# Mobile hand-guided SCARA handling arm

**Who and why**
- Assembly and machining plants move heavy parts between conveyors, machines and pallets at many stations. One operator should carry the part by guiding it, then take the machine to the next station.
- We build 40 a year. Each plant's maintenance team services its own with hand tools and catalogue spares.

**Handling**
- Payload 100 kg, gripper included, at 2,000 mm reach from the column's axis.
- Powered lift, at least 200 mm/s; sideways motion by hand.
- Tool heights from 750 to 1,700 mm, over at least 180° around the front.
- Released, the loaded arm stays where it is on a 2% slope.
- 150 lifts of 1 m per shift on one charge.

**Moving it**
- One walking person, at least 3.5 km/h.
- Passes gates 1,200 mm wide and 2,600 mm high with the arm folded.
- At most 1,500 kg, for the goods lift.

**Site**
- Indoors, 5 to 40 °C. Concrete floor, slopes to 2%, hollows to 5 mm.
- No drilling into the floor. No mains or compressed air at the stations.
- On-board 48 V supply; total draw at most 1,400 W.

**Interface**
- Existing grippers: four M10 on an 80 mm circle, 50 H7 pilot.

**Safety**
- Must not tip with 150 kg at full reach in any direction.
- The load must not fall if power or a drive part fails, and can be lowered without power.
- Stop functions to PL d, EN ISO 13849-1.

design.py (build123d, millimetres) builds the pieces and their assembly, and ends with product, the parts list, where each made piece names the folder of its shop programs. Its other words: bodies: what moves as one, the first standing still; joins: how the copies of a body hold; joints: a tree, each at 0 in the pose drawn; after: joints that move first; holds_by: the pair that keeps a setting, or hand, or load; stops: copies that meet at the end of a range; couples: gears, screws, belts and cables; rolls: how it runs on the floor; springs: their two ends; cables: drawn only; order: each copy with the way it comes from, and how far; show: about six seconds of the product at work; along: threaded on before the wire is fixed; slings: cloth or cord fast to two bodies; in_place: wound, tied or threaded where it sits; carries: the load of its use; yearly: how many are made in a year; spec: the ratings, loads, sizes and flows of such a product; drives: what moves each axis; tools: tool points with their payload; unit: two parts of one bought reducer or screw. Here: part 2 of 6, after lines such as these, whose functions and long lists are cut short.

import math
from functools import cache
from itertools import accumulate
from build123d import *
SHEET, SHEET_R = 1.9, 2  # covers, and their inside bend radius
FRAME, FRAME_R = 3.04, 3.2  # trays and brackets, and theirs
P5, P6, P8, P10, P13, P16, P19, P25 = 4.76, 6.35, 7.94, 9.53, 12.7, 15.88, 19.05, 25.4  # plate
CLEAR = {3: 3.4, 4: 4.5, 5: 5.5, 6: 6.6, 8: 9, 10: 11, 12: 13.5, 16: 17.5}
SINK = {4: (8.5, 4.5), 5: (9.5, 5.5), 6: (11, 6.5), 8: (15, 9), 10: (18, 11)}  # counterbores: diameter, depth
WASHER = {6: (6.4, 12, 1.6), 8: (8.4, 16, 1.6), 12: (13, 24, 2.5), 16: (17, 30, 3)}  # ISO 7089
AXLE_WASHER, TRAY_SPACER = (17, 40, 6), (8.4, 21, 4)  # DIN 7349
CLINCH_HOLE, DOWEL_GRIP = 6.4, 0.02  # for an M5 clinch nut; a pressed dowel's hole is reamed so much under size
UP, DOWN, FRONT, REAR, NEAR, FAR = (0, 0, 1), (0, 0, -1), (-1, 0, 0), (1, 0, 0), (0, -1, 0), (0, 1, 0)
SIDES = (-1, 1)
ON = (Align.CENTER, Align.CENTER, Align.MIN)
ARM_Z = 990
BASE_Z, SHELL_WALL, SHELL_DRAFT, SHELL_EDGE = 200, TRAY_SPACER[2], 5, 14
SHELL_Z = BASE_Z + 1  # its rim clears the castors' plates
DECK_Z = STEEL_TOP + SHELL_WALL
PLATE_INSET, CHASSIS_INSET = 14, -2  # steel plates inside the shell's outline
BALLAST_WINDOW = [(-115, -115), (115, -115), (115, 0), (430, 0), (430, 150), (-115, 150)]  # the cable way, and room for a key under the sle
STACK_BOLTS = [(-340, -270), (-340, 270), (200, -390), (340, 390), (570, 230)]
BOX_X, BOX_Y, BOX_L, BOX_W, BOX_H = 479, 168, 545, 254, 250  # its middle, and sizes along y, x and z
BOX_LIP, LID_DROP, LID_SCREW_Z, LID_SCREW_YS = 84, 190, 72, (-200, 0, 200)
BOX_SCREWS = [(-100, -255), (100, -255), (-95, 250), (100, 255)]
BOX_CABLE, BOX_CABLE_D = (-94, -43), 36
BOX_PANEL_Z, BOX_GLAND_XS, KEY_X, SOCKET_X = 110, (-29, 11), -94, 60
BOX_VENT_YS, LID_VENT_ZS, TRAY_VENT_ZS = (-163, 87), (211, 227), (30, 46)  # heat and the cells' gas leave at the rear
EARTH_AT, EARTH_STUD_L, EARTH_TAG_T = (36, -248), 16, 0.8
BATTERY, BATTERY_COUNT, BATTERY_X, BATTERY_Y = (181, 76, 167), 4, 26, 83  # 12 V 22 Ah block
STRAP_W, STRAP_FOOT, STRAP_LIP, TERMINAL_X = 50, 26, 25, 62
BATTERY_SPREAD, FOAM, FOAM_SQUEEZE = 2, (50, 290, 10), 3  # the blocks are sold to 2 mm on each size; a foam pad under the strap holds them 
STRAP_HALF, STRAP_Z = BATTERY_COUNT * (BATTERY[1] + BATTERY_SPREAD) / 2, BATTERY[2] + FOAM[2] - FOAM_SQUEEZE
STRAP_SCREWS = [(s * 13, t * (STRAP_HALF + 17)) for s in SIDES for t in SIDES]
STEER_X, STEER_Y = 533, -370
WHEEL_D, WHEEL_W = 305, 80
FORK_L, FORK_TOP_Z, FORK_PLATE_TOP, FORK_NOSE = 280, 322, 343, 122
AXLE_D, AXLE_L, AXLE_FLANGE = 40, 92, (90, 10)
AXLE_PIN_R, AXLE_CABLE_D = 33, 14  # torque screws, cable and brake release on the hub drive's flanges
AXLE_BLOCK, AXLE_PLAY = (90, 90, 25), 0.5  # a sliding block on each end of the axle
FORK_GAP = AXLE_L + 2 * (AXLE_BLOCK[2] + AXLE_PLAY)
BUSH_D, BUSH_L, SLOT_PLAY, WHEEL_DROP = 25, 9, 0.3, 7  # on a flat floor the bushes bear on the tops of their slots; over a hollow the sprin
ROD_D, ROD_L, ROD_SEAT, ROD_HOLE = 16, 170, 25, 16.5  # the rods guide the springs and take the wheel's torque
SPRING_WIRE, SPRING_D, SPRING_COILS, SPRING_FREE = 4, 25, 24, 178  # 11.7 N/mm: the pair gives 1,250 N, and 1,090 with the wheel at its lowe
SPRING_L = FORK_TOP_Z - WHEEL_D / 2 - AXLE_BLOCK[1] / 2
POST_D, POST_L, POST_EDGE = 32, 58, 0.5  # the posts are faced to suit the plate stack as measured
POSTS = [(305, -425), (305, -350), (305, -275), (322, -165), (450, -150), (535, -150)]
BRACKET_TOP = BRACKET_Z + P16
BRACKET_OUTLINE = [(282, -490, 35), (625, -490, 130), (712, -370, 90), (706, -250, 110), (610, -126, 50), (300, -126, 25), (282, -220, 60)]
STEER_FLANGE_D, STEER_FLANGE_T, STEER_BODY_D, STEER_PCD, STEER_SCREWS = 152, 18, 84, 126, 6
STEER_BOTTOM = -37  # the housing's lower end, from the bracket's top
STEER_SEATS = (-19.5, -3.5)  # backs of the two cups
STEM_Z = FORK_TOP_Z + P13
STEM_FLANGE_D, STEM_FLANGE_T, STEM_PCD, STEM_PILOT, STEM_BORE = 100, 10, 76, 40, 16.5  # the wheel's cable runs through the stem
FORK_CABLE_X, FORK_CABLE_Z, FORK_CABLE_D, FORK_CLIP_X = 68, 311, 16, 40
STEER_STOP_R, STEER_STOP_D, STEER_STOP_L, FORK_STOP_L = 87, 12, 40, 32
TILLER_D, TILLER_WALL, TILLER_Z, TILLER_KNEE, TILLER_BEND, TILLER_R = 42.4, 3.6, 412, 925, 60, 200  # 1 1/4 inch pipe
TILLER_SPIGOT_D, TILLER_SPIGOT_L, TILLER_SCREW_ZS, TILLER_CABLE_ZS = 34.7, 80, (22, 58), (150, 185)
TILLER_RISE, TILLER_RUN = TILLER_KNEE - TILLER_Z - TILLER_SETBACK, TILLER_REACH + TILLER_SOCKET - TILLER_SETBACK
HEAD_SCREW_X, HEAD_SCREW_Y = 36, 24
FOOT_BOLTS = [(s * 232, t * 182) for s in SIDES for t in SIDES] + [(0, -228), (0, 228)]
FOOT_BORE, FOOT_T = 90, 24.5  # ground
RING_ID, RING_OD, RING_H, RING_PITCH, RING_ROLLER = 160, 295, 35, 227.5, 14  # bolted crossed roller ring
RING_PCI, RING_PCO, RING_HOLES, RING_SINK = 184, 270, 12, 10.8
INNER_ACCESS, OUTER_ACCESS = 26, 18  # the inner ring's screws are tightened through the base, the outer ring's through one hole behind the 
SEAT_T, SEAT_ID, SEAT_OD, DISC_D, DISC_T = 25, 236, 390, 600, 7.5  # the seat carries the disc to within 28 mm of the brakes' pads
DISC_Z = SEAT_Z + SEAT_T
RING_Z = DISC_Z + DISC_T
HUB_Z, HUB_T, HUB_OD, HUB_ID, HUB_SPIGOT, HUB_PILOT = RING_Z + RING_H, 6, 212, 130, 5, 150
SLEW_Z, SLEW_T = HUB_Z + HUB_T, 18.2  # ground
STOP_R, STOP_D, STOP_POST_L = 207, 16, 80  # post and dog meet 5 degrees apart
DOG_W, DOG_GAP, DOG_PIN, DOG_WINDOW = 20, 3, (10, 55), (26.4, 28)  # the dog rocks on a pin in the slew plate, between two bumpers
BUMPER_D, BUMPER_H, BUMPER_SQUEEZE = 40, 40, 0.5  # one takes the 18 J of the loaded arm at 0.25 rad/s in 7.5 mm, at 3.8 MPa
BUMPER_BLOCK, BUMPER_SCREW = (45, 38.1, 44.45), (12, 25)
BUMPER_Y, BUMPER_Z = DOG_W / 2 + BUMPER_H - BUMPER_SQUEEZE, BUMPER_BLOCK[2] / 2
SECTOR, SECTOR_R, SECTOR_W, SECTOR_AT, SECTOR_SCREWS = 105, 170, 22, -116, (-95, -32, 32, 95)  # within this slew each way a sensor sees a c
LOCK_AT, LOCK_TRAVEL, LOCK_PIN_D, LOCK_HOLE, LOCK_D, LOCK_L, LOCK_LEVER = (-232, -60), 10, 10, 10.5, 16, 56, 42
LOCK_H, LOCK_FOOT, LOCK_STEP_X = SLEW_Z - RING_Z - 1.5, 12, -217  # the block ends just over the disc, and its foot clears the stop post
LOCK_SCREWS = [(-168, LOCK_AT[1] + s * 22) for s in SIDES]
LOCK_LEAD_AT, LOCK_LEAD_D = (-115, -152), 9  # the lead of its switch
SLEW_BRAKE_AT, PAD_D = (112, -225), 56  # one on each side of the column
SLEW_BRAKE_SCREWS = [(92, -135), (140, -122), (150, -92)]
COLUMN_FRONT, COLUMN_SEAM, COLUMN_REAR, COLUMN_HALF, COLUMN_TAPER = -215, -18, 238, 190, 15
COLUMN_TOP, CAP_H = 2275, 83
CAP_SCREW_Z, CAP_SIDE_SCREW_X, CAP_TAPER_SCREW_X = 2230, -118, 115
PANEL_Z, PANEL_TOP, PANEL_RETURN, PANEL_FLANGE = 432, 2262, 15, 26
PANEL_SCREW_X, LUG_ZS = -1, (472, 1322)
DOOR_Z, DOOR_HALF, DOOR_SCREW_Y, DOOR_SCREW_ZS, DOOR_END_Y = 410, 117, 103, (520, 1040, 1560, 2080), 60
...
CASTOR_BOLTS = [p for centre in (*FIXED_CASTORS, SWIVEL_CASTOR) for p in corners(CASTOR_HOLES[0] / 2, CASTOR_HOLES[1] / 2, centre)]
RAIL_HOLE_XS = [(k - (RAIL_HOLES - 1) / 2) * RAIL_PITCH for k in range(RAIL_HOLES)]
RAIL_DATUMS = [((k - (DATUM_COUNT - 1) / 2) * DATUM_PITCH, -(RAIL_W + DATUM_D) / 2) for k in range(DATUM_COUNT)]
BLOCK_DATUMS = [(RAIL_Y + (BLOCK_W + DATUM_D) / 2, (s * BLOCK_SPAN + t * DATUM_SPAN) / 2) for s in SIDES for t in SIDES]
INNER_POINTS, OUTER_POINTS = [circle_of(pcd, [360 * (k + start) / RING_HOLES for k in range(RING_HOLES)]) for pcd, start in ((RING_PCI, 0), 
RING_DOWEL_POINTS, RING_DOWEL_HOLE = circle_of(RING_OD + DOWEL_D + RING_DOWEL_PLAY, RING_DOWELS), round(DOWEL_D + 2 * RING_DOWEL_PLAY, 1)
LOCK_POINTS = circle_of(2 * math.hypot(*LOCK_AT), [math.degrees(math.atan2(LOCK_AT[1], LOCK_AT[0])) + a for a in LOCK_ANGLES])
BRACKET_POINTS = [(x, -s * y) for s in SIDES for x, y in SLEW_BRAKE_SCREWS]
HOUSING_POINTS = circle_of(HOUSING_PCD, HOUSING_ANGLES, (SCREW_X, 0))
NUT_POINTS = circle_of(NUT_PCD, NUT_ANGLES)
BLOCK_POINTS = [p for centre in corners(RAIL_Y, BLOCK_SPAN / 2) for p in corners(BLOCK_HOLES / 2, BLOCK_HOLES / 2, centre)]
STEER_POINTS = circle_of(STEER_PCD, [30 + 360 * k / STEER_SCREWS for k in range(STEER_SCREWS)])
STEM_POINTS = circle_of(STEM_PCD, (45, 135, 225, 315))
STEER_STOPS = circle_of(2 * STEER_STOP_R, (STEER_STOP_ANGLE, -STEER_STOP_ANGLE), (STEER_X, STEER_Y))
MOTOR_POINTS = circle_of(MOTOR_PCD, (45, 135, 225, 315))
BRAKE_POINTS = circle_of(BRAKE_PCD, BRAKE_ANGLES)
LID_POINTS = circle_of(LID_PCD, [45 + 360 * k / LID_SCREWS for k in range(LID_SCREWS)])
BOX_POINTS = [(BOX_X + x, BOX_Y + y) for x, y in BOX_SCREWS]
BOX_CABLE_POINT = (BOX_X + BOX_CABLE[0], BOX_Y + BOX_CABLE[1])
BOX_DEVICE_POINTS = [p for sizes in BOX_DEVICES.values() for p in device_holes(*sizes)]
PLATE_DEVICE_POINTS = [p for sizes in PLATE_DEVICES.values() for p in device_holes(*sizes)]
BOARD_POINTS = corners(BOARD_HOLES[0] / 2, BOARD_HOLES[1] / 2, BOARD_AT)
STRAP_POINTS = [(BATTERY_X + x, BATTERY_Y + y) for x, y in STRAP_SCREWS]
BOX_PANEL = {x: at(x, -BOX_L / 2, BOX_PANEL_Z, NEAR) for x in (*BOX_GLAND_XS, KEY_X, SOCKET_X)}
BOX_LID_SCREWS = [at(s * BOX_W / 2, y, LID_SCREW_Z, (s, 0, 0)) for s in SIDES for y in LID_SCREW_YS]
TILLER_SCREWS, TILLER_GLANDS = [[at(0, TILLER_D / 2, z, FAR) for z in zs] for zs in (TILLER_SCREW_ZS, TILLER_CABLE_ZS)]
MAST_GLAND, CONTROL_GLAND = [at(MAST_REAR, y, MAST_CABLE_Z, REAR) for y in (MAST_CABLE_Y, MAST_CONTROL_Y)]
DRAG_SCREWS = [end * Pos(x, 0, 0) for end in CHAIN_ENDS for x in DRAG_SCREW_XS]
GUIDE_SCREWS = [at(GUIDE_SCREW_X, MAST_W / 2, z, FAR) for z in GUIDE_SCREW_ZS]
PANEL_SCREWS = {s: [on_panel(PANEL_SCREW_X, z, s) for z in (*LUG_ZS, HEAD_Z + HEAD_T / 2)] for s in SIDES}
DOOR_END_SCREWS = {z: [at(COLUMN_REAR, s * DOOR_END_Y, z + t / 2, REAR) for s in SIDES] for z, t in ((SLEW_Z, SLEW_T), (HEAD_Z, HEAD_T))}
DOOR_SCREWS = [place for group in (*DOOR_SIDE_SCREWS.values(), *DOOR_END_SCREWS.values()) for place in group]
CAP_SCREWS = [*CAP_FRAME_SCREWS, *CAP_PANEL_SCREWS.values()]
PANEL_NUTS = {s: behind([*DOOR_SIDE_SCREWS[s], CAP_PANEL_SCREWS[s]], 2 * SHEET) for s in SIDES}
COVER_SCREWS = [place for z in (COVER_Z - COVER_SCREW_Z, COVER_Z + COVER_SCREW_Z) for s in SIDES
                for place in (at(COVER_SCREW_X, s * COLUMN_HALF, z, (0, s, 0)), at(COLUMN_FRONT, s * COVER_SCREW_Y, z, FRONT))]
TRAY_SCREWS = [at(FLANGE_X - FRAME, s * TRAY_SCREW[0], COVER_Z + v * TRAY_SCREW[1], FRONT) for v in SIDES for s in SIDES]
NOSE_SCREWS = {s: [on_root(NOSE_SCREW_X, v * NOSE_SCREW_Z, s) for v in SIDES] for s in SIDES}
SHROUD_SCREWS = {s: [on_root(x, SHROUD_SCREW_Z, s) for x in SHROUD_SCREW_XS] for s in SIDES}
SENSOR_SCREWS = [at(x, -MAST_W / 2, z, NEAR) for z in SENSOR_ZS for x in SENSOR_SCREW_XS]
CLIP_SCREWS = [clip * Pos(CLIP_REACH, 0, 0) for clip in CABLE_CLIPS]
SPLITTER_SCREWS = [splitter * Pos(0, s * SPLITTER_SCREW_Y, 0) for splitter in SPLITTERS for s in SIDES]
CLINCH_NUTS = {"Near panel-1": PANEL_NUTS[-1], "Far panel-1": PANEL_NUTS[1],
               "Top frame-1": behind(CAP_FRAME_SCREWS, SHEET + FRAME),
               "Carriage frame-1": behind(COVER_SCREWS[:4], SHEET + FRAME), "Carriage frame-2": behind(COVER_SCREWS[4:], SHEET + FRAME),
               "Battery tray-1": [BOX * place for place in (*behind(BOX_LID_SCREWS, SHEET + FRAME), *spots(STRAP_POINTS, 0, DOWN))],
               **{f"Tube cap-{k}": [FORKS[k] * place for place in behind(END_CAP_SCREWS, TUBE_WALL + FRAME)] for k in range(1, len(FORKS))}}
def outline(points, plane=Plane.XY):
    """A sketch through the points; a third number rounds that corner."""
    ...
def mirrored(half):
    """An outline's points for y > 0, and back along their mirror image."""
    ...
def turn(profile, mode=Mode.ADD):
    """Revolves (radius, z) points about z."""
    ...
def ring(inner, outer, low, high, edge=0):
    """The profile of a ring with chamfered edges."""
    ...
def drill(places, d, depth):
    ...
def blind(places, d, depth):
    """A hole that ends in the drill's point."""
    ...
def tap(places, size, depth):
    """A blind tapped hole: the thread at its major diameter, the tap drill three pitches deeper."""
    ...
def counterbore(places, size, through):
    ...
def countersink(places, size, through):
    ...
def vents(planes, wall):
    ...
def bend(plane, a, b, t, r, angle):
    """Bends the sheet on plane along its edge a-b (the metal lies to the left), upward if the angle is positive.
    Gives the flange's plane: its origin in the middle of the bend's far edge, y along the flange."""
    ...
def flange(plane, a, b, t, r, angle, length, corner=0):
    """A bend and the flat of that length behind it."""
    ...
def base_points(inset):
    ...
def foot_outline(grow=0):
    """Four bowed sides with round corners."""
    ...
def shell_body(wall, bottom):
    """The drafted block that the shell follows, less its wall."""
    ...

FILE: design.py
def make_base_shell():
    with BuildPart() as shell:
        add(shell_body(0, SHELL_Z))
        add(shell_body(SHELL_WALL, BASE_Z), mode=Mode.SUBTRACT)
        extrude(foot_outline(2), amount=-2 * SHELL_WALL, mode=Mode.SUBTRACT)
        drill(spots(POSTS, 0), POST_D + 2, SHELL_WALL + 0.5)
        drill(spots(BOX_POINTS, 0), TRAY_SPACER[1] + 2, SHELL_WALL + 0.5)
        drill([BOX * p for p in spots(STRAP_POINTS + BOX_DEVICE_POINTS, -DECK_Z)], 12, SHELL_WALL + 0.5)  # room for nuts and screws' tips
        drill(spots([BOX_CABLE_POINT], 0), BOX_CABLE_D + 6, SHELL_WALL + 0.5)
    return shell.part


def make_chassis_plate():
    with BuildPart() as plate:
        extrude(outline(base_points(CHASSIS_INSET)), amount=P19)
        drill(spots(CASTOR_BOLTS, P19), 10, P19)
        drill(spots(FOOT_BOLTS, P19), 16, P19)
        drill(spots(STACK_BOLTS, P19), CLEAR[12], P19)
        drill(spots(INNER_POINTS, P19), INNER_ACCESS, P19)
    return plate.part


def make_ballast_plate():
    with BuildPart() as plate:
        extrude(outline(base_points(PLATE_INSET)), amount=P25)
        extrude(outline([(x, y, 40) for x, y in BALLAST_WINDOW]), amount=P25, mode=Mode.SUBTRACT)
        drill(spots(FOOT_BOLTS + STACK_BOLTS, P25), 26, P25)
    return plate.part


def make_deck_plate():
    with BuildPart() as plate:
        extrude(outline(base_points(PLATE_INSET)), amount=P16)
        drill(spots([(0, 0)], P16), FOOT_BORE, P16)
        drill(spots(INNER_POINTS, P16), INNER_ACCESS, P16)
        drill(spots([BOX_CABLE_POINT], P16), BOX_CABLE_D, P16)
        drill(spots(FOOT_BOLTS, P16), CLEAR[16], P16)
        drill(spots(STACK_BOLTS + POSTS, P16), 12, P16)
        drill(spots(BOX_POINTS, P16), 8, P16)
    return plate.part


def make_battery_tray():
    setback = FRAME + FRAME_R
    x, y = BOX_W / 2 - SHEET - setback, BOX_L / 2 - setback
    with BuildPart() as tray:
        extrude(outline([(-x, -y), (x, -y), (x, y), (-x, y)]), amount=FRAME)
        for s in SIDES:
            flange(Plane.XY, (s * x, -s * (y - 4)), (s * x, s * (y - 4)), FRAME, FRAME_R, 90, BOX_LIP - setback, 3)
            end, half, high = bend(Plane.XY, (s * (x - 4), s * y), (-s * (x - 4), s * y), FRAME, FRAME_R, 90), x + setback - 0.3, BOX_H - SHEET - setback - 0.3
            extrude(outline([(4 - x, 0), (x - 4, 0), (x - 4, 4), (half, 4), (half, high, 3), (-half, high, 3), (-half, 4), (4 - x, 4)], end), amount=FRAME, dir=end.z_dir)
        drill(spots(BOX_SCREWS, FRAME), CLEAR[8], FRAME)
        drill(spots([BOX_CABLE], FRAME), BOX_CABLE_D, FRAME)
        drill(spots(BOX_DEVICE_POINTS, FRAME), 3, FRAME)
        drill(spots([EARTH_AT], FRAME), 5, FRAME)  # the earth stud is pressed in
        drill(inside(BOX, CLINCH_NUTS["Battery tray-1"]), CLINCH_HOLE, FRAME)
        vents([Plane(origin=(0, BOX_L / 2, z), x_dir=REAR, z_dir=FAR) for z in TRAY_VENT_ZS], FRAME)
        drill([BOX_PANEL[x] for x in BOX_GLAND_XS], 16.3, FRAME)
        drill([BOX_PANEL[KEY_X], BOX_PANEL[SOCKET_X]], 22.3, FRAME)
    return tray.part


def make_battery_lid():
    x, y, top = BOX_W / 2 - SHEET - SHEET_R, BOX_L / 2, Plane.XY.offset(BOX_H - SHEET)
    with BuildPart() as lid:
        extrude(outline([(-x, -y), (x, -y), (x, y), (-x, y)], top), amount=SHEET)
        for s in SIDES:
            flange(top, (s * x, -s * y), (s * x, s * y), SHEET, SHEET_R, -90, LID_DROP - SHEET - SHEET_R, 3)
        drill(BOX_LID_SCREWS, CLEAR[5], SHEET)
        vents([Plane(origin=(BOX_W / 2, y, z), x_dir=FAR, z_dir=REAR) for y in BOX_VENT_YS for z in LID_VENT_ZS], SHEET)
    return lid.part


def make_battery_strap():
    x, y, w = BATTERY[0] / 2 + BATTERY_SPREAD - FRAME_R, STRAP_HALF - FRAME_R, STRAP_W / 2
    top, leg = Plane.XY.offset(STRAP_Z), STRAP_Z - FRAME - 2 * FRAME_R
    with BuildPart() as strap:
        extrude(outline([(-x, -y), (x, -y), (x, y), (-x, y)], top), amount=FRAME)
        for s in SIDES:
            side = flange(top, (s * w, s * y), (-s * w, s * y), FRAME, FRAME_R, -90, leg)
            flange(side, (w, leg), (-w, leg), FRAME, FRAME_R, 90, STRAP_FOOT - FRAME - FRAME_R, 3)
            flange(top, (s * x, -s * y), (s * x, s * y), FRAME, FRAME_R, -90, STRAP_LIP, 3)
        with BuildSketch(top):
            with Locations((-TERMINAL_X, 0), (TERMINAL_X, 0)):
                RectangleRounded(28, 2 * y - 36, 6)
        extrude(amount=FRAME, mode=Mode.SUBTRACT)
        drill(spots(STRAP_SCREWS, FRAME), CLEAR[5], FRAME)
    return strap.part


def make_foam_pad(sizes):
    with BuildPart() as pad:
        Box(*sizes, align=ON)
    return pad.part


# ================================================================ steering
def post_profile(bore, d, length):
    return [(bore / 2, 0), (d / 2 - POST_EDGE, 0), (d / 2, POST_EDGE), (d / 2, length - POST_EDGE), (d / 2 - POST_EDGE, length), (bore / 2, length)]


def make_bracket_post():
    with BuildPart() as post:
        turn(post_profile(CLEAR[12], POST_D, POST_L))
    return post.part


def make_drive_bracket():
    with BuildPart() as plate:
        extrude(outline(BRACKET_OUTLINE), amount=P16)
        drill(spots([(STEER_X, STEER_Y)], P16), STEER_BODY_D, P16)
        drill(spots(POSTS, P16), CLEAR[12], P16)
        drill([STEER * p for p in spots(STEER_POINTS, P16)], 8, P16)
        drill(spots(STEER_STOPS, P16), STEER_STOP_D - DOWEL_GRIP, P16)
    return plate.part


STEER_OUTSIDE = [(STEER_BODY_D / 2 - 1, STEER_BOTTOM), (STEER_BODY_D / 2 - 0.02, STEER_BOTTOM + 1), (STEER_BODY_D / 2 - 0.02, 0), (STEER_FLANGE_D / 2, 0),
                 (STEER_FLANGE_D / 2, STEER_FLANGE_T - 2), (STEER_FLANGE_D / 2 - 2, STEER_FLANGE_T)]
STEER_INSIDE = [(CUP_SEAT / 2 + 0.5, STEER_BOTTOM), (CUP_SEAT / 2, STEER_BOTTOM + 0.5), (CUP_SEAT / 2, STEER_SEATS[0]), (SHOULDER_D / 2, STEER_SEATS[0]),
                (SHOULDER_D / 2, STEER_SEATS[1]), (CUP_SEAT / 2, STEER_SEATS[1]), (CUP_SEAT / 2, STEER_FLANGE_T - 0.5), (CUP_SEAT / 2 + 0.5, STEER_FLANGE_T)]


def make_steering_housing():
    with BuildPart() as housing:
        turn(STEER_OUTSIDE + STEER_INSIDE[::-1])
        drill(spots(STEER_POINTS, STEER_FLANGE_T), CLEAR[8], STEER_FLANGE_T)
    return housing.part


STEM_SHOULDER = BRACKET_TOP + STEER_SEATS[0] - TAPER_T - SEAL_T - STEM_Z
STEM_NUT = BRACKET_TOP + STEER_SEATS[1] + TAPER_T + SEAL_T - STEM_Z
STEM_NECK = TILLER_Z - STEM_Z
STEM_PROFILE = [(STEM_PILOT / 2 - 0.8, -6), (STEM_PILOT / 2 - 0.02, -5.2), (STEM_PILOT / 2 - 0.02, 0), (STEM_FLANGE_D / 2, 0), (STEM_FLANGE_D / 2, STEM_FLANGE_T),
                (26, STEM_FLANGE_T), (26, STEM_SHOULDER), (CONE_SEAT / 2, STEM_SHOULDER), (CONE_SEAT / 2, STEM_NUT - 2), (TAPER_ID / 2, STEM_NUT - 1.9), (TAPER_ID / 2, STEM_NECK - 1), (TAPER_ID / 2 - 1, STEM_NECK),
                (TILLER_SPIGOT_D / 2, STEM_NECK), (TILLER_SPIGOT_D / 2, STEM_NECK + TILLER_SPIGOT_L - 2), (TILLER_SPIGOT_D / 2 - 2, STEM_NECK + TILLER_SPIGOT_L)]
STEM_THREAD = {"male": True, "d": TAPER_ID, "pitch": 1.5, "from": [0, 0, STEM_NUT - 2], "to": [0, 0, STEM_NECK]}  # M40 x 1.5 for the KM8 nut


def make_steering_stem():
    with BuildPart() as stem:
        turn([(STEM_BORE / 2, STEM_PROFILE[0][1]), *STEM_PROFILE, (STEM_BORE / 2, STEM_PROFILE[-1][1])])
        drill(spots(STEM_POINTS, STEM_FLANGE_T), 8, STEM_FLANGE_T)
        drill([at(0, TILLER_SPIGOT_D / 2, STEM_NECK + z, FAR) for z in TILLER_SCREW_ZS], 8, TILLER_SPIGOT_D / 2)
    return stem.part


def make_fork_top():
    with BuildPart() as plate:
        Box(FORK_L - 40, FORK_GAP, P13, align=ON)
        drill(spots([(0, 0)], P13), STEM_PILOT, P13)
        drill(spots(STEM_POINTS, P13), CLEAR[8], P13)
        drill(spots([(STEER_STOP_R, 0)], P13), STEER_STOP_D - DOWEL_GRIP, P13)
        drill(spots([(0, s * (AXLE_L + AXLE_BLOCK[2]) / 2) for s in SIDES], P13), ROD_HOLE, P13)
        drill(inside(STEER * Pos(0, 0, FORK_TOP_Z), CLIP_SCREWS[5:]), 5, P13)
    return plate.part


def fork_plate():
    """A side of the fork, which is also the wheel's guard; the axle is at the origin."""
    half, top = FORK_L / 2, FORK_PLATE_TOP - WHEEL_D / 2
    with BuildPart() as plate:
        extrude(outline([(-half, -FORK_NOSE, half - 5), (half, -FORK_NOSE, half - 5), (half, top, 25), (-half, top, 25)]), amount=P8)
        with BuildSketch():
            with Locations((0, -WHEEL_DROP / 2)):  # under the axle's washer
                SlotOverall(BUSH_D + WHEEL_DROP, BUSH_D + SLOT_PLAY, rotation=90)
        extrude(amount=P8, mode=Mode.SUBTRACT)
    return plate.part


def make_near_fork_plate():
    return fork_plate()


def make_far_fork_plate():
    with BuildPart() as plate:
        add(fork_plate())
        with BuildSketch():
            with Locations(*[(s * AXLE_PIN_R, -WHEEL_DROP / 2) for s in SIDES]):  # for the key that frees the wheel's brake, and for its cable
                SlotCenterToCenter(WHEEL_DROP, AXLE_CABLE_D, rotation=90)
        extrude(amount=P8, mode=Mode.SUBTRACT)
        drill(spots([(FORK_CABLE_X, FORK_CABLE_Z - WHEEL_D / 2)], P8), FORK_CABLE_D, P8)
    return plate.part


def make_axle_block():
    width, height, t = AXLE_BLOCK
    with BuildPart() as block:
        with BuildSketch():
            RectangleRounded(width, height, 6)
        extrude(amount=t)
        drill(spots([(0, 0)], t), CLEAR[16], t)
        drill(spots([(s * AXLE_PIN_R, 0) for s in SIDES], t), AXLE_CABLE_D, t)
        counterbore(spots([(0, -AXLE_PIN_R)], t), 8, t)
        drill([at(0, height / 2, t / 2, FAR)], ROD_D - DOWEL_GRIP, ROD_SEAT)
    return block.part


def make_axle_bush():
    with BuildPart() as bush:
        turn(ring(CLEAR[16], BUSH_D, 0, BUSH_L))
    return bush.part


def make_wheel_spring():
    with BuildPart() as spring:
        turn(ring(SPRING_D - 2 * SPRING_WIRE, SPRING_D, 0, SPRING_L))
    return spring.part


def make_tiller_tube():
    with BuildPart() as tube:
        with BuildLine(Plane.XZ) as path:
            Line((0, 0), (0, TILLER_RISE))
            knee = CenterArc((TILLER_R, TILLER_RISE), TILLER_R, 180, -TILLER_BEND)
            PolarLine(knee @ 1, TILLER_RUN, 90 - TILLER_BEND)
        with BuildSketch():
            Circle(TILLER_D / 2)
            Circle(TILLER_D / 2 - TILLER_WALL, mode=Mode.SUBTRACT)
        sweep(path=path.line)
        drill(TILLER_SCREWS, 8.5, TILLER_D / 2)
        drill(TILLER_GLANDS, 16, TILLER_D / 2)  # M16 x 1.5
        drill(inside(STEER * Pos(0, 0, TILLER_Z), [TILLER_HEAD * at(HEAD_SCREW_X, TILLER_D / 2, 0, FAR)]), 8.5, TILLER_D + 1)
    return tube.part


# ================================================================ slew
def make_foot_plate():
    with BuildPart() as plate:
        extrude(foot_outline(), amount=FOOT_T)
        drill(spots([(0, 0)], FOOT_T), FOOT_BORE, FOOT_T)
        drill(spots(INNER_POINTS, FOOT_T), INNER_ACCESS, FOOT_T)
        drill(spots(FOOT_BOLTS, FOOT_T), CLEAR[16], FOOT_T)
        drill(spots(OUTER_POINTS, FOOT_T), 10, FOOT_T)
        drill(spots(RING_DOWEL_POINTS, FOOT_T), DOWEL_D - DOWEL_GRIP, FOOT_T)
        drill(spots([(-STOP_R, 0)], FOOT_T), STOP_D - DOWEL_GRIP, FOOT_T)
    return plate.part


def make_ring_seat():
    with BuildPart() as seat:
        turn(ring(SEAT_ID, SEAT_OD, 0, SEAT_T))
        drill(spots(OUTER_POINTS, SEAT_T), CLEAR[10], SEAT_T)
        drill(spots(RING_DOWEL_POINTS, SEAT_T), RING_DOWEL_HOLE, SEAT_T)
    return seat.part


def make_slew_disc():
    with BuildPart() as disc:
        turn(ring(SEAT_ID, DISC_D, 0, DISC_T))
        drill(spots(OUTER_POINTS, DISC_T), CLEAR[10], DISC_T)
        drill(spots(RING_DOWEL_POINTS, DISC_T), RING_DOWEL_HOLE, DISC_T)
        drill(spots([(-STOP_R, 0)], DISC_T), STOP_D + 1.5, DISC_T)
        drill(spots(LOCK_POINTS, DISC_T), LOCK_HOLE, DISC_T)
        drill(inside(Pos(0, 0, DISC_Z), [SECTOR_CAM * p for p in spots(SECTOR_POINTS, 0)]), 5, DISC_T)
    return disc.part


def make_sector_cam():
    with BuildPart() as cam:
        with BuildSketch():
            SlotArc(CenterArc((0, 0), SECTOR_R, -SECTOR, 2 * SECTOR), SECTOR_W)
        extrude(amount=P5)
        countersink(spots(SECTOR_POINTS, P5), 5, P5)
    return cam.part


def make_stop_dog():
    """Its pin's hole lies on the z axis."""
    low, high = RING_Z + DOG_GAP - SLEW_Z - SLEW_T / 2, SLEW_T / 2 + BUMPER_Z + BUMPER_D / 2
    with BuildPart() as dog:
        extrude(outline([(-DOG_W / 2, low, 3), (DOG_W / 2, low, 3), (DOG_W / 2, high + 3, 3), (-DOG_W / 2, high + 3, 3)]), amount=P25)
        drill(spots([(0, 0)], P25), DOG_PIN[0] + 0.1, P25)
    return dog.part


def make_bumper_block():
    with BuildPart() as block:
        Box(*BUMPER_BLOCK, align=(Align.CENTER, Align.MIN, Align.MIN))
        drill(spots(BUMPER_POINTS, BUMPER_BLOCK[2]), CLEAR[10], BUMPER_BLOCK[2])
        drill([BUMPER_SEAT], 8, BUMPER_BLOCK[1])
    return block.part


HUB_OUTSIDE = [(RING_ID / 2 - 1, -HUB_SPIGOT), (RING_ID / 2 - 0.03, 1 - HUB_SPIGOT), (RING_ID / 2 - 0.03, 0), (HUB_OD / 2, 0), (HUB_OD / 2, HUB_T), (HUB_PILOT / 2 - 0.03, HUB_T),
               (HUB_PILOT / 2 - 0.03, HUB_T + HUB_SPIGOT - 1), (HUB_PILOT / 2 - 1, HUB_T + HUB_SPIGOT)]


def make_slew_hub():
    with BuildPart() as hub:
        turn([(HUB_ID / 2, -HUB_SPIGOT), *HUB_OUTSIDE, (HUB_ID / 2, HUB_T + HUB_SPIGOT)])
        drill(spots(INNER_POINTS, HUB_T), CLEAR[10], HUB_T)
    return hub.part

def make_slew_plate():
    rear = COLUMN_REAR - SHEET
    with BuildPart() as plate:
        extrude(outline(mirrored([(-200, 178, 20), (COLUMN_SEAM, 178, 60), (rear, panel_half(rear) - 8, 10)])), amount=SLEW_T)
        drill(spots([(0, 0)], SLEW_T), HUB_PILOT, SLEW_T)
        drill(spots(INNER_POINTS + LOCK_SCREWS, SLEW_T), 10, SLEW_T)
        drill(spots([(RING_PCO / 2, 0)], SLEW_T), OUTER_ACCESS, SLEW_T)
        drill(spots(MAST_SCREWS, SLEW_T), 12, SLEW_T)
        drill(spots(MAST_DOWELS, SLEW_T), DOWEL_D - DOWEL_GRIP, SLEW_T)
        with BuildSketch():
            with Locations((STOP_R, 0)):
                RectangleRounded(*DOG_WINDOW, 2)
        extrude(amount=SLEW_T, mode=Mode.SUBTRACT)
        blind(inside(Pos(0, 0, SLEW_Z), [DOG_PIN_SEAT]), DOG_PIN[0] - DOWEL_GRIP, DOG_PIN[1] + 3)
        drill(inside(Pos(0, 0, SLEW_Z), [block * p for block in BUMPER_BLOCKS for p in spots(BUMPER_POINTS, 0)]), 10, SLEW_T)
        drill(spots([SECTOR_SENSOR], SLEW_T), 12, SLEW_T)  # M12 x 1
        drill(spots([LOCK_LEAD_AT], SLEW_T), LOCK_LEAD_D, SLEW_T)
        drill(spots(BOTTOM_FRAME_SCREWS + BRACKET_POINTS, SLEW_T), 6, SLEW_T)
        tap(inside(Pos(0, 0, SLEW_Z), out(DOOR_END_SCREWS[SLEW_Z], -SHEET)), 5, 10)
    return plate.part


def lock_outline():
    (x, y), tail = LOCK_AT, LOCK_SCREWS[0][0] + 13
    return outline([(tail, y - 34, 6), (tail, y + 34, 6), (tail - 25, y + 34, 20), (x - 16, y + 15, 12), (x - 16, y - 15, 12), (tail - 25, y - 34, 20)])


def make_lock_bracket():
    """Hangs under the slew plate, from z = 0."""
    with BuildPart() as bracket:
        extrude(lock_outline(), amount=-LOCK_H)
        with Locations((LOCK_STEP_X, LOCK_AT[1], -LOCK_FOOT)):
            Box(100, 100, LOCK_H, align=(Align.MIN, Align.CENTER, Align.MAX), mode=Mode.SUBTRACT)
        drill(spots([LOCK_AT], 0), LOCK_D, LOCK_H)  # M16 x 1.5
        drill(spots(LOCK_SCREWS, 0), CLEAR[10], LOCK_FOOT)
    return bracket.part


def make_brake_bracket():
    x, y = SLEW_BRAKE_AT
    r = CAN_D / 2 + 1
    with BuildPart() as bracket:
        extrude(outline([(x - r, y - r, r - 1), (x + r, y - r, r - 1), (x + r, -78, 10), (135, -78, 10), (105, -111, 40), (72, -135, 20), (x - r, -160, 30)]), amount=P13)
        drill(spots([SLEW_BRAKE_AT], P13), PAD_D + 2, P13)
        drill(spots(SLEW_BRAKE_SCREWS, P13), CLEAR[6], P13)
        drill(inside(Pos(0, 0, SLEW_Z - P13), [SLEW_BRAKES[0] * p for p in spots(BRAKE_POINTS, 0)]), 5, P13)
    return bracket.part


# ================================================================ mast and lift
def make_mast_foot():
    with BuildPart() as plate:
        extrude(outline(mirrored([(-145, 145, 15), (105, 145, 20), (150, 118, 15)])), amount=MAST_FOOT_T)
        drill(spots([(10, 0)], MAST_FOOT_T), FOOT_BORE, MAST_FOOT_T)
        drill(spots([(RING_PCO / 2, 0)], MAST_FOOT_T), OUTER_ACCESS, MAST_FOOT_T)
        drill(spots(MAST_SCREWS, MAST_FOOT_T), CLEAR[12], MAST_FOOT_T)
        drill(spots(MAST_DOWELS, MAST_FOOT_T), DOWEL_D + DOWEL_GRIP, MAST_FOOT_T)
        drill(spots(LOWER_BUFFERS + [(SCREW_X, s * SUPPORT_SCREW_Y) for s in SIDES], MAST_FOOT_T), 8, MAST_FOOT_T)
    return plate.part


MAST = Pos(MAST_X + MAST_D / 2, 0, MAST_Z)


def make_mast_tube():
    with BuildPart() as tube:
        with BuildSketch():
            RectangleRounded(MAST_D, MAST_W, MAST_R)
            RectangleRounded(MAST_D - 2 * MAST_WALL, MAST_W - 2 * MAST_WALL, MAST_R - MAST_WALL, mode=Mode.SUBTRACT)
        extrude(amount=MAST_L)
        drill(inside(MAST, [MAST_GLAND]), MAST_GLAND_D, MAST_WALL)  # M20 x 1.5
        drill(inside(MAST, [CONTROL_GLAND]), 16, MAST_WALL)  # M16 x 1.5
        drill(inside(MAST, [ELECTRICS * p for p in spots(PLATE_SCREWS, 0)]), 6, MAST_WALL)
        drill(inside(MAST, [*SENSOR_SCREWS, *GUIDE_SCREWS, CLIP_SCREWS[3]]), 5, MAST_WALL)
    return tube.part


def make_rail_bar():  # milled and ground after welding
    with BuildPart() as bar:
        Box(BAR_L, BAR_W, BAR_T, align=ON)
        drill([at(x, 0, BAR_T) for x in RAIL_HOLE_XS if abs(x) < BAR_L / 2], 8, BAR_T)
        drill(spots([(x, y) for x, y in RAIL_DATUMS if abs(x) < BAR_L / 2], BAR_T), DATUM_D - DOWEL_GRIP, BAR_T)
    return bar.part


def lug_half(x):
    """Half width inside the side panels."""
    return panel_half(x) - SHEET / math.cos(math.radians(COLUMN_TAPER))


def make_cover_lug():
    with BuildPart() as lug:
        extrude(outline([(-13, MAST_W / 2), (70, MAST_W / 2), (70, 134, 3), (14, 142, 6), (14, lug_half(14)), (-10, lug_half(-10), 2), (-13, 160)]), amount=P10)
        tap([on_panel(PANEL_SCREW_X, P10 / 2, 1) * Pos(0, 0, -SHEET)], 5, 10)
    return lug.part


def make_head_plate():
    rear, r = COLUMN_REAR - SHEET, HOUSING_D / 2 + FLOAT
    with BuildPart() as plate:
        extrude(outline(mirrored([(TONGUE_X, TONGUE_HALF, 6), (-70, TONGUE_HALF, 2), (-70, 142, 10), (-10, 142, 10), (-10, lug_half(-10), 2), (14, lug_half(14), 5),
                                  (60, 156, 20), (120, 140, 20), (rear, 84, 6)])), amount=HEAD_T)
        drill(spots([(SCREW_X, 0)], HEAD_T), 2 * r, HEAD_T)
        with BuildSketch():
            with Locations((SCREW_X, 0)):  # the screw enters from the front
                Rectangle(SCREW_X - TONGUE_X, SCREW_SLOT, align=(Align.MAX, Align.CENTER))
            with Locations((MOTOR_X + 4, 0)):
                RectangleRounded(*MOTOR_WINDOW, 5)
        extrude(amount=HEAD_T, mode=Mode.SUBTRACT)
        drill(spots(HOUSING_POINTS + TOP_FRAME_SCREWS, HEAD_T), 6, HEAD_T)
        drill(spots(LIFTING_HOLES, HEAD_T), 12, HEAD_T)
        drill(spots(UPPER_BUFFERS + BRAKE_SPACERS + corners(*MOTOR_SLOTS, (MOTOR_X, 0)), HEAD_T), 8, HEAD_T)
        drill(spots([BRAKE_LEAD_AT], HEAD_T), 16, HEAD_T)  # M16 x 1.5, for the gland of the brake's lead
        tap(inside(Pos(0, 0, HEAD_Z), out([PANEL_SCREWS[-1][-1], PANEL_SCREWS[1][-1], *DOOR_END_SCREWS[HEAD_Z]], -SHEET)), 5, 10)
    return plate.part


def make_screw_support():
    with BuildPart() as block:
        Box(*SUPPORT, align=ON)
        drill(spots([(0, 0)], SUPPORT[2]), FLOATING[0], SUPPORT[2])
        chamfer(block.edges().filter_by(GeomType.CIRCLE).sort_by(Axis.Z)[-1], 0.5)
        places = spots([(0, s * SUPPORT_SCREW_Y) for s in SIDES], SUPPORT[2])
        drill(places, 8 + 2 * FLOAT, SUPPORT[2])
        drill(places, *SINK[8])
    return block.part


HOUSING_SEAT = THRUST_Z - HEAD_TOP
HOUSING_GROOVE = (49.5, HOUSING_SEAT + 2 * THRUST[1], 2)  # DIN 472, 47 bore: diameter, lower flank, width
HOUSING_OUTSIDE = [(HOUSING_D / 2 - 1, HOUSING_SEAT - HOUSING_FLOOR), (HOUSING_D / 2 - 0.02, HOUSING_SEAT - HOUSING_FLOOR + 1), (HOUSING_D / 2 - 0.02, 0), (HOUSING_FLANGE_D / 2, 0),
                   (HOUSING_FLANGE_D / 2, HOUSING_FLANGE_T - 0.5), (HOUSING_FLANGE_D / 2 - 0.5, HOUSING_FLANGE_T)]
HOUSING_INSIDE = [(20, HOUSING_SEAT - HOUSING_FLOOR), (20, HOUSING_SEAT), (THRUST[0] / 2, HOUSING_SEAT), (THRUST[0] / 2, HOUSING_FLANGE_T - 1), (THRUST[0] / 2 + 1, HOUSING_FLANGE_T)]


def make_thrust_housing():
    d, low, width = HOUSING_GROOVE
    with BuildPart() as housing:
        turn(HOUSING_OUTSIDE + HOUSING_INSIDE[::-1])
        turn(ring(THRUST[0] - 1, d, low, low + width), Mode.SUBTRACT)
        places = spots(circle_of(HOUSING_PCD, HOUSING_ANGLES), HOUSING_FLANGE_T)
        drill(places, 6 + 2 * FLOAT, HOUSING_FLANGE_T)
        drill(places, WASHER[6][1] + 2 * FLOAT, HOUSING_SINK)
    return housing.part


def make_motor_plate():  # its slots tension the belt
    with BuildPart() as plate:
        with BuildSketch():
            RectangleRounded(*MOTOR_PLATE, 8)
            Circle(MOTOR_PILOT / 2 + 0.2, mode=Mode.SUBTRACT)
            with Locations(*corners(*MOTOR_SLOTS)):
                SlotCenterToCenter(10, CLEAR[8], mode=Mode.SUBTRACT)
        extrude(amount=P6)
        drill(spots(MOTOR_POINTS, P6), CLEAR[6], P6)
    return plate.part


def make_brake_plate():
    with BuildPart() as plate:
        extrude(outline(mirrored([(-70, 52, 10), (68, 78, 12)])), amount=P6)
        drill(spots([(0, 0)], P6), 44, P6)
        drill(spots([(x - SCREW_X, y) for x, y in BRAKE_SPACERS], P6), 8 + 2 * FLOAT, P6)
        drill(spots(BRAKE_POINTS, P6), 5, P6)
    return plate.part


def make_sensor_bracket():
    side, x, end = Plane(origin=(0, -MAST_W / 2, 0), x_dir=REAR, z_dir=NEAR), SENSOR_LEG_X + FRAME + FRAME_R, SENSOR_SCREW_XS[1] + 7
    with BuildPart() as bracket:
        extrude(outline([(x, -12), (end, -12, 3), (end, 12, 3), (x, 12)], side), amount=FRAME, dir=NEAR)
        flange(side, (x, 12), (x, -12), FRAME, FRAME_R, 90, 25, 3)
        drill([at(x, -MAST_W / 2 - FRAME, 0, NEAR) for x in SENSOR_SCREW_XS], CLEAR[5], FRAME)
        drill([at(SENSOR_LEG_X, SENSOR_Y, 0, FRONT)], 12, FRAME)  # M12 x 1
    return bracket.part


GUIDE_BASE = Plane(origin=(0, MAST_W / 2, 0), x_dir=FRONT, z_dir=FAR)


def make_chain_guide():
    (low, high), u, end = GUIDE_ZS, -GUIDE_X - FRAME - FRAME_R, -GUIDE_SCREW_X - 10
    with BuildPart() as guide:
        extrude(outline([(end, low, 3), (u, low), (u, high), (end, high, 3)], GUIDE_BASE), amount=FRAME, dir=FAR)
        flange(GUIDE_BASE, (u, low), (u, high), FRAME, FRAME_R, 90, GUIDE_W - FRAME - FRAME_R, 3)
        drill(out(GUIDE_SCREWS, FRAME), CLEAR[5], FRAME)
        drill(DRAG_SCREWS[2:], 4, FRAME)
    return guide.part


def make_electrical_plate():
    with BuildPart() as plate:
        with BuildSketch():
            RectangleRounded(PLATE_W, PLATE_H, 6)
        extrude(amount=P5)
        drill(spots(PLATE_SCREWS, P5), CLEAR[6], P5)
        drill(spots(PLATE_DEVICE_POINTS, P5), 3, P5)
        drill(spots(BOARD_POINTS, P5), 4.2, P5)  # clinch standoffs
    return plate.part


def make_control_board():
    with BuildPart() as board:
        Box(*BOARD, align=ON)
        drill(spots(corners(BOARD_HOLES[0] / 2, BOARD_HOLES[1] / 2), BOARD[2]), 3.2, BOARD[2])
    return board.part


# ================================================================ column covers
def frame_outline(inner_front, ears=()):
    """The U that a bellows is bonded to."""
    half = [(FRAME_FRONT, FRAME_HALF, 3), (COLUMN_SEAM, FRAME_HALF, 3), *(ears or [(COLUMN_SEAM, FRAME_OPEN, 3)]), (inner_front, FRAME_OPEN, 3)]
    return outline(mirrored(half))


def front_tab(y, length, width=TAB_W):
    flange(Plane.XY, (FRAME_FRONT, y + width / 2), (FRAME_FRONT, y - width / 2), FRAME, FRAME_R, 90, length, 4)


def side_tab(x, side, length, width=TAB_W):
    flange(Plane.XY, (x + side * width / 2, side * FRAME_HALF), (x - side * width / 2, side * FRAME_HALF), FRAME, FRAME_R, 90, length, 4)


def make_bottom_frame():
    with BuildPart() as frame:
        extrude(frame_outline(-160, [(COLUMN_SEAM, 165), (48, 165, 3), (48, 147, 3), (-30, 147, 3), (-45, FRAME_OPEN, 3)]), amount=FRAME)
        drill(spots(BOTTOM_FRAME_SCREWS, FRAME), CLEAR[6], FRAME)
    return frame.part


def make_top_frame():  # its rim stands inside the cap, and keeps fingers from the belt
    length = CAP_SCREW_Z - HEAD_TOP - FRAME - FRAME_R + 12
    with BuildPart() as frame:
        extrude(frame_outline(-158, [(COLUMN_SEAM, 163), (42, 163, 3), (42, 136, 3), (-30, 136, 3), (-55, FRAME_OPEN, 3)]), amount=FRAME)
        front_tab(0, length, 2 * (FRAME_HALF - RIM_RELIEF))
        for s in SIDES:
            side_tab((FRAME_FRONT + COLUMN_SEAM) / 2, s, length, COLUMN_SEAM - FRAME_FRONT - 2 * RIM_RELIEF)
        drill(spots(TOP_FRAME_SCREWS, FRAME), CLEAR[6], FRAME)
        drill(inside(Pos(0, 0, HEAD_TOP), CLINCH_NUTS["Top frame-1"]), CLINCH_HOLE, FRAME)
    return frame.part


def make_carriage_frame():  # carries a bellows and the carriage cover
    setback = FRAME + FRAME_R
    inner, length = FLANGE_X - setback, COVER_H / 2 - COVER_SCREW_Z - setback + 12
    with BuildPart() as frame:
        extrude(frame_outline(inner), amount=FRAME)
        for s in SIDES:
            front_tab(s * COVER_SCREW_Y, length)
            side_tab(COVER_SCREW_X, s, length)
            flange(Plane.XY, (inner, s * TRAY_SCREW[0] - TAB_W / 2), (inner, s * TRAY_SCREW[0] + TAB_W / 2), FRAME, FRAME_R, 90, COVER_H / 2 - TRAY_SCREW[1] - setback + 10, 4)
        drill(inside(TRAYS[0], CLINCH_NUTS["Carriage frame-1"]), CLINCH_HOLE, FRAME)
        drill(inside(TRAYS[0], TRAY_SCREWS[:2]), CLEAR[6], FRAME)
    return frame.part


def side_panel(side):
    """A tapered side, with a return at the front and a flange for the rear cover."""
    taper, outer, height = math.radians(COLUMN_TAPER), SHEET + SHEET_R, PANEL_TOP - PANEL_Z
    front, rear = COLUMN_SEAM + 2, COLUMN_REAR - SHEET
    along, normal = Vector(math.cos(taper), -side * math.sin(taper), 0), Vector(math.sin(taper), side * math.cos(taper), 0)
    face = Plane(origin=Vector(front, side * panel_half(front), height / 2) - normal * SHEET, x_dir=along, z_dir=normal)
    a, b, h = outer * math.tan(math.radians(90 + COLUMN_TAPER) / 2), (rear - front) / math.cos(taper) - outer * math.tan(math.radians(90 - COLUMN_TAPER) / 2), height / 2
    with BuildPart() as panel:
        extrude(outline([(a, -h), (b, -h), (b, h), (a, h)], face), amount=SHEET, dir=normal)
        flange(face, (a, h), (a, -h), SHEET, SHEET_R, -90 - COLUMN_TAPER, PANEL_RETURN, 2)
        flange(face, (b, -h), (b, h), SHEET, SHEET_R, COLUMN_TAPER - 90, PANEL_FLANGE, 2)
        drill(inside(Pos(0, 0, PANEL_Z), PANEL_SCREWS[side]), CLEAR[5], SHEET)
        drill(inside(Pos(0, 0, PANEL_Z), PANEL_NUTS[side]), CLINCH_HOLE, SHEET)
    return panel.part


def make_near_panel():
    return side_panel(-1)


def make_far_panel():
    return side_panel(1)


def make_rear_cover():
    with BuildPart() as cover:
        extrude(outline([(-DOOR_HALF, DOOR_Z, 3), (DOOR_HALF, DOOR_Z, 3), (DOOR_HALF, PANEL_TOP, 3), (-DOOR_HALF, PANEL_TOP, 3)]), amount=SHEET)
        vents([Plane(origin=(0, z + k * VENT_PITCH, SHEET)) for z in VENT_ZS for k in range(VENT_COUNT)], SHEET)
        drill(inside(DOOR, DOOR_SCREWS), CLEAR[5], SHEET)
        drill(spots([(0, SWITCH_Z)], SHEET), 22.3, SHEET)
        drill(spots([REAR_STOP_AT], SHEET), 16.2, SHEET)  # 16 mm panel button
    return cover.part


def make_top_cap():
    taper, outer, top = math.radians(COLUMN_TAPER), SHEET + SHEET_R, Plane.XY.offset(-SHEET)
    front, rear, half = COLUMN_FRONT + outer, COLUMN_REAR + 0.3 - SHEET_R, COLUMN_HALF - outer
    points = mirrored([(front, half), (COLUMN_SEAM - SHEET_R * math.tan(taper / 2), half), (rear, panel_half(rear) - SHEET_R / math.cos(taper))])[::-1]
    with BuildPart() as cap:
        extrude(outline(points, top), amount=SHEET)
        for p, q in zip(points, [*points[1:], points[0]]):
            step = (Vector(q) - Vector(p)).normalized()
            a, b = Vector(p) + step * 0.6, Vector(q) - step * 0.6  # the corners' seams
            flange(top, (a.X, a.Y), (b.X, b.Y), SHEET, SHEET_R, -90, CAP_H - outer)
        drill(inside(Pos(0, 0, COLUMN_TOP), CAP_SCREWS), CLEAR[5], SHEET)
        drill(spots([(SCREW_X, 0)], 0), WINDING_HOLE, SHEET)
    return cap.part


def make_carriage_cover():
    outer, face = SHEET + SHEET_R, Plane(facing_front(COLUMN_FRONT + SHEET, 0))
    y, h, gap, sill = COLUMN_HALF - outer, COVER_H / 2, root_half(COLUMN_FRONT) + SHEET + 1, ARM_Z - TUBE_H / 2 - 1.5 - COVER_Z
    with BuildPart() as cover:
        extrude(outline([(-y, -h), (y, -h), (y, h), (gap, h, 2), (gap, sill, 1), (-gap, sill, 1), (-gap, h, 2), (-y, h)], face), amount=SHEET, dir=FRONT)
        for s in SIDES:
            flange(face, (s * y, -s * h), (s * y, s * h), SHEET, SHEET_R, -90, COLUMN_SEAM - COLUMN_FRONT - outer, 2)
        drill(inside(Pos(0, 0, COVER_Z), COVER_SCREWS), CLEAR[5], SHEET)
    return cover.part


# ================================================================ carriage and root beam
def make_carriage_plate():
    w, h, rise = CARRIAGE_W / 2, CARRIAGE_H / 2, COVER_Z - CARRIAGE_Z
    with BuildPart() as plate:
        extrude(outline([(-w, -h, 8), (w, -h, 8), (w, h, 8), (-w, h, 8), (-w, rise + 45), (20 - w, rise + 45, 8), (20 - w, rise - 15, 8), (-w, rise - 15)]), amount=CARRIAGE_T)  # the notch passes the arm's cable
        counterbore(spots(BLOCK_POINTS, CARRIAGE_T), 8, CARRIAGE_T)
        counterbore(spots(corners(*NUT_BRACKET_SCREWS), CARRIAGE_T), 10, CARRIAGE_T)
        drill(spots(BLOCK_DATUMS, CARRIAGE_T), DATUM_D - DOWEL_GRIP, CARRIAGE_T)
        drill(spots([(y, rise + z) for y, z in ROOT_BOLTS], CARRIAGE_T), 12, CARRIAGE_T)
        drill(spots([(y, rise + z) for y, z in ROOT_DOWELS], CARRIAGE_T), DOWEL_D - DOWEL_GRIP, CARRIAGE_T)
        tap(inside(CARRIAGE, [CLIP_SCREWS[4]]), 5, 8)
        tap(inside(CARRIAGE, DRAG_SCREWS[:2]), 4, 8)
    return plate.part


def make_nut_bracket():
    front, y, z = CARRIAGE_X - SCREW_X, *NUT_BRACKET_SCREWS
    with BuildPart() as block:
        extrude(outline(mirrored([(front, NUT_BRACKET_W / 2), (NUT_BRACKET_BACK, NUT_BRACKET_W / 2)])), amount=NUT_BRACKET_H)
        drill(spots([(0, 0)], NUT_BRACKET_H), CELL_BORE, NUT_BRACKET_H)
        chamfer(block.edges().filter_by(GeomType.CIRCLE).sort_by(Axis.Z)[0], 0.5)
        drill(spots(NUT_POINTS, NUT_BRACKET_H), CLEAR[6], NUT_BRACKET_H)
        tap([at(front, s * y, NUT_BRACKET_H / 2 + t * z, FRONT) for s in SIDES for t in SIDES], 10, 20)
    return block.part


def make_root_flange():
    with BuildPart() as plate:
        with BuildSketch():
            RectangleRounded(FLANGE_W, FLANGE_H, 8)
        extrude(amount=FLANGE_T)
        drill(spots(ROOT_BOLTS, FLANGE_T), CLEAR[12], FLANGE_T)
        drill(spots(ROOT_DOWELS, FLANGE_T), DOWEL_D + DOWEL_GRIP, FLANGE_T)
        drill(spots(corners(*TRAY_SCREW), FLANGE_T), 6, FLANGE_T)
    return plate.part


def make_levelling_strip():
    with BuildPart() as strip:
        with BuildSketch():
            RectangleRounded(*STRIP[:2], 3)
        extrude(amount=STRIP[2])
        drill(spots([(0, v) for v in ROOT_BOLT_ZS], STRIP[2]), CLEAR[12], STRIP[2])
        drill(spots([(0, 0)], STRIP[2]), CLEAR[8], STRIP[2])
    return strip.part


def along_root(x):
    return (FLANGE_X - x) / math.cos(math.radians(ROOT_TAPER))


def make_root_side():
    h, end = TUBE_H / 2, along_root(ROOT_END)
    start = P8 * math.tan(math.radians(ROOT_TAPER))
    with BuildPart() as plate:
        extrude(outline([(start, -h), (end, -h), (end, h), (along_root(GUSSET_END), h, 20), (start + 20, GUSSET_H, 10), (start, GUSSET_H)]), amount=P8)  # the gusset is under the shroud
        drill(spots([(along_root(NOSE_SCREW_X), v * NOSE_SCREW_Z) for v in SIDES], P8), 5, P8)
        drill(spots([(along_root(x), SHROUD_SCREW_Z) for x in SHROUD_SCREW_XS], P8), 6, P8)
        drill(spots([(along_root(PARK_X), PARK_Z)], P8), PARK_STUD, P8)
        drill(spots([(along_root(ROOT_CABLE_X), ROOT_CABLE_Z)], P8), GROMMET_HOLE, P8)
    return plate.part


def root_web():
    wall = P8 / math.cos(math.radians(ROOT_TAPER))
    return outline(mirrored([(ROOT_END + 1, root_half(ROOT_END + 1) - wall), (FLANGE_X, ROOT_HALF - wall)]))


def make_root_top():
    with BuildPart() as plate:
        extrude(root_web(), amount=P8)
    return plate.part


def make_root_bottom():
    with BuildPart() as plate:
        extrude(root_web(), amount=P8)
        frame = ROOT * Pos(0, 0, -TUBE_H / 2)
        drill(spots([(ROOT_OUTLET_X, 0)], P8), GROMMET_HOLE, P8)
        drill(inside(frame, CLIP_SCREWS[:1]), 5, P8)
        drill(inside(frame, SPLITTER_SCREWS[:2]), 4, P8)
    return plate.part


def make_root_end():
    """Closes the box under the nose, so that the cheeks' side forces pass into all four walls as shear."""
    with BuildPart() as plate:
        Box(2 * root_half(ROOT_END) - 2 * P8 / math.cos(math.radians(ROOT_TAPER)), TUBE_H, P8, align=ON)
    return plate.part


def make_root_nose():
    face, h = Plane(facing_front(NOSE_X + SHEET, 0)), TUBE_H / 2 - 1
    first, second = SHEET_R * math.tan(math.radians(45 / 2)), SHEET_R * math.tan(math.radians((45 - ROOT_TAPER) / 2))
    depth = NOSE_BREAK - NOSE_X - SHEET
    y, facet = root_half(NOSE_BREAK) - depth - first, depth * math.sqrt(2) - first - second
    with BuildPart() as nose:
        extrude(outline([(-y, -h), (y, -h), (y, h), (-y, h)], face), amount=SHEET, dir=FRONT)
        for s in SIDES:
            slant = flange(face, (s * y, -s * h), (s * y, s * h), SHEET, SHEET_R, -45, facet)
            flange(slant, (h, facet), (-h, facet), SHEET, SHEET_R, ROOT_TAPER - 45, NOSE_TAIL - NOSE_BREAK, 2)
        drill(inside(ROOT, out(NOSE_SCREWS[-1] + NOSE_SCREWS[1], SHEET)), CLEAR[5], SHEET)
    return nose.part


def shroud_roof():
    slope = Vector(COLUMN_FRONT - SHROUD_FRONT, 0, SHROUD_REAR_Z - SHROUD_FRONT_Z)
    up = slope.normalized().cross(Vector(FAR))
    return Plane(origin=Vector(SHROUD_FRONT, 0, SHROUD_FRONT_Z) - up * SHEET, x_dir=slope, z_dir=up), slope.length


def shroud_half(s):
    """The shroud is too deep for the brake in one piece: its halves are welded along the middle of the roof and ground flush."""
    roof, length = shroud_roof()
    ends = [(u, s * (root_half((roof.from_local_coords((u, 0)) - roof.z_dir * SHEET_R).X) - SHEET_R / math.cos(math.radians(ROOT_TAPER)))) for u in (0, length)]
    wall, (a, b) = Plane(ROOT.inverse() * on_root(PARK_X, PARK_Z, s)), ends[::-s]
    with BuildPart() as half:
        extrude(outline([*ends, (length, 0), (0, 0)], roof), amount=SHEET, dir=roof.z_dir)  # seam
        side = bend(roof, a, b, SHEET, SHEET_R, -roof.z_dir.get_angle(wall.z_dir))
        low = [side.to_local_coords(Vector(x, s * root_half(x), SHROUD_BOTTOM)) for x in (SHROUD_FRONT + 1, COLUMN_FRONT + 1)][::s]
        extrude(outline([(-math.dist(a, b) / 2, 0), (math.dist(a, b) / 2, 0), *[(p.X, p.Y, 3) for p in low[::-1]]], side), amount=SHEET, dir=side.z_dir)
        with BuildSketch(Plane(origin=wall.origin, x_dir=DOWN, z_dir=wall.z_dir)):  # the notch for the parking pin or the fold post
            SlotCenterPoint((10, 0), (20, 0), PARK_NOTCH)
        extrude(amount=2 * SHEET, both=True, mode=Mode.SUBTRACT)
        drill(inside(ROOT, out(SHROUD_SCREWS[s], SHEET)), CLEAR[6], SHEET)
    return half.part


def make_near_shroud():
    return shroud_half(-1)


def make_far_shroud():
    return shroud_half(1)


PARK_PROFILE = [(PARK_STUD / 2 - 0.8, -10), (PARK_STUD / 2, -9.2), (PARK_STUD / 2, 0), (PARK_D / 2 - 0.5, 0), (PARK_D / 2, 0.5), (PARK_D / 2, PARK_L - 8), (PARK_D / 2 - 6, PARK_L)]
PARK_GROOVE = (PARK_D - 5, PARK_L - 14, 2)  # the latch's plunger drops in here, and lets go over flanks of 45 degrees: the floor's diameter, start and width
PARK_RELIEF = (6, -2, 2)  # thread relief


def make_parking_pin():
    (floor, low, width), (neck, start, length) = PARK_GROOVE, PARK_RELIEF
    with BuildPart() as pin:
        turn([(0, PARK_PROFILE[0][1]), *PARK_PROFILE, (0, PARK_L)])
        turn([(floor / 2, low), (floor / 2 + 3, low - 3), (floor / 2 + 3, low + width + 3), (floor / 2, low + width)], Mode.SUBTRACT)
        turn(ring(neck, PARK_D + 2, start, start + length), Mode.SUBTRACT)
        drill([at(PARK_D / 2, 0, 25, REAR)], 6.6, PARK_D + 1)  # for a tommy bar
    return pin.part


FOLD_PROFILE = [*PARK_PROFILE[:3], *post_profile(0, BUMPER_D, FOLD_POST_L)[1:5]]


def make_fold_post():
    neck, start, length = PARK_RELIEF
    with BuildPart() as post:
        turn([(0, FOLD_PROFILE[0][1]), *FOLD_PROFILE, (0, FOLD_POST_L)])
        turn(ring(neck, BUMPER_D + 2, start, start + length), Mode.SUBTRACT)
        tap([Pos(0, 0, FOLD_POST_L)], 8, 18)
        drill([at(BUMPER_D / 2, 0, 25, REAR)], 6.6, BUMPER_D + 1)  # for a tommy bar
    return post.part

# ================================================================ links and pivots
def cheek_outline(tail, width):
    with BuildSketch() as sketch:
        Circle(CHEEK_R)
        Rectangle(tail, width, align=(Align.MIN, Align.CENTER))
        fillet(sketch.vertices().filter_by(lambda v: 1 < v.X < CHEEK_R and abs(abs(v.Y) - width / 2) < 0.01), CHEEK_BLEND)
        fillet(sketch.vertices().group_by(Axis.X)[-1], 4)
    return sketch.sketch


def upper_cheek(tail, width):
    """Its inner face lies on z = 0; the cup slides in the bore, and the shim under the cover sets the preload."""
    with BuildPart() as cheek:
        extrude(cheek_outline(tail, width), amount=CHEEK_T)
        floor = CHEEK_T - LID_T - SHIM_T
        turn([(0, 0), (TAPER_OD / 2, 0), (TAPER_OD / 2, floor - 0.5), (TAPER_OD / 2 + 0.5, floor), (LID_D / 2 + 0.2, floor), (LID_D / 2 + 0.2, CHEEK_T), (0, CHEEK_T)], Mode.SUBTRACT)
        drill(spots(LID_POINTS, floor), 5, floor)
        drill(spots([(PIN_R, 0)], floor), PIN_D - DOWEL_GRIP, floor)
    return cheek.part
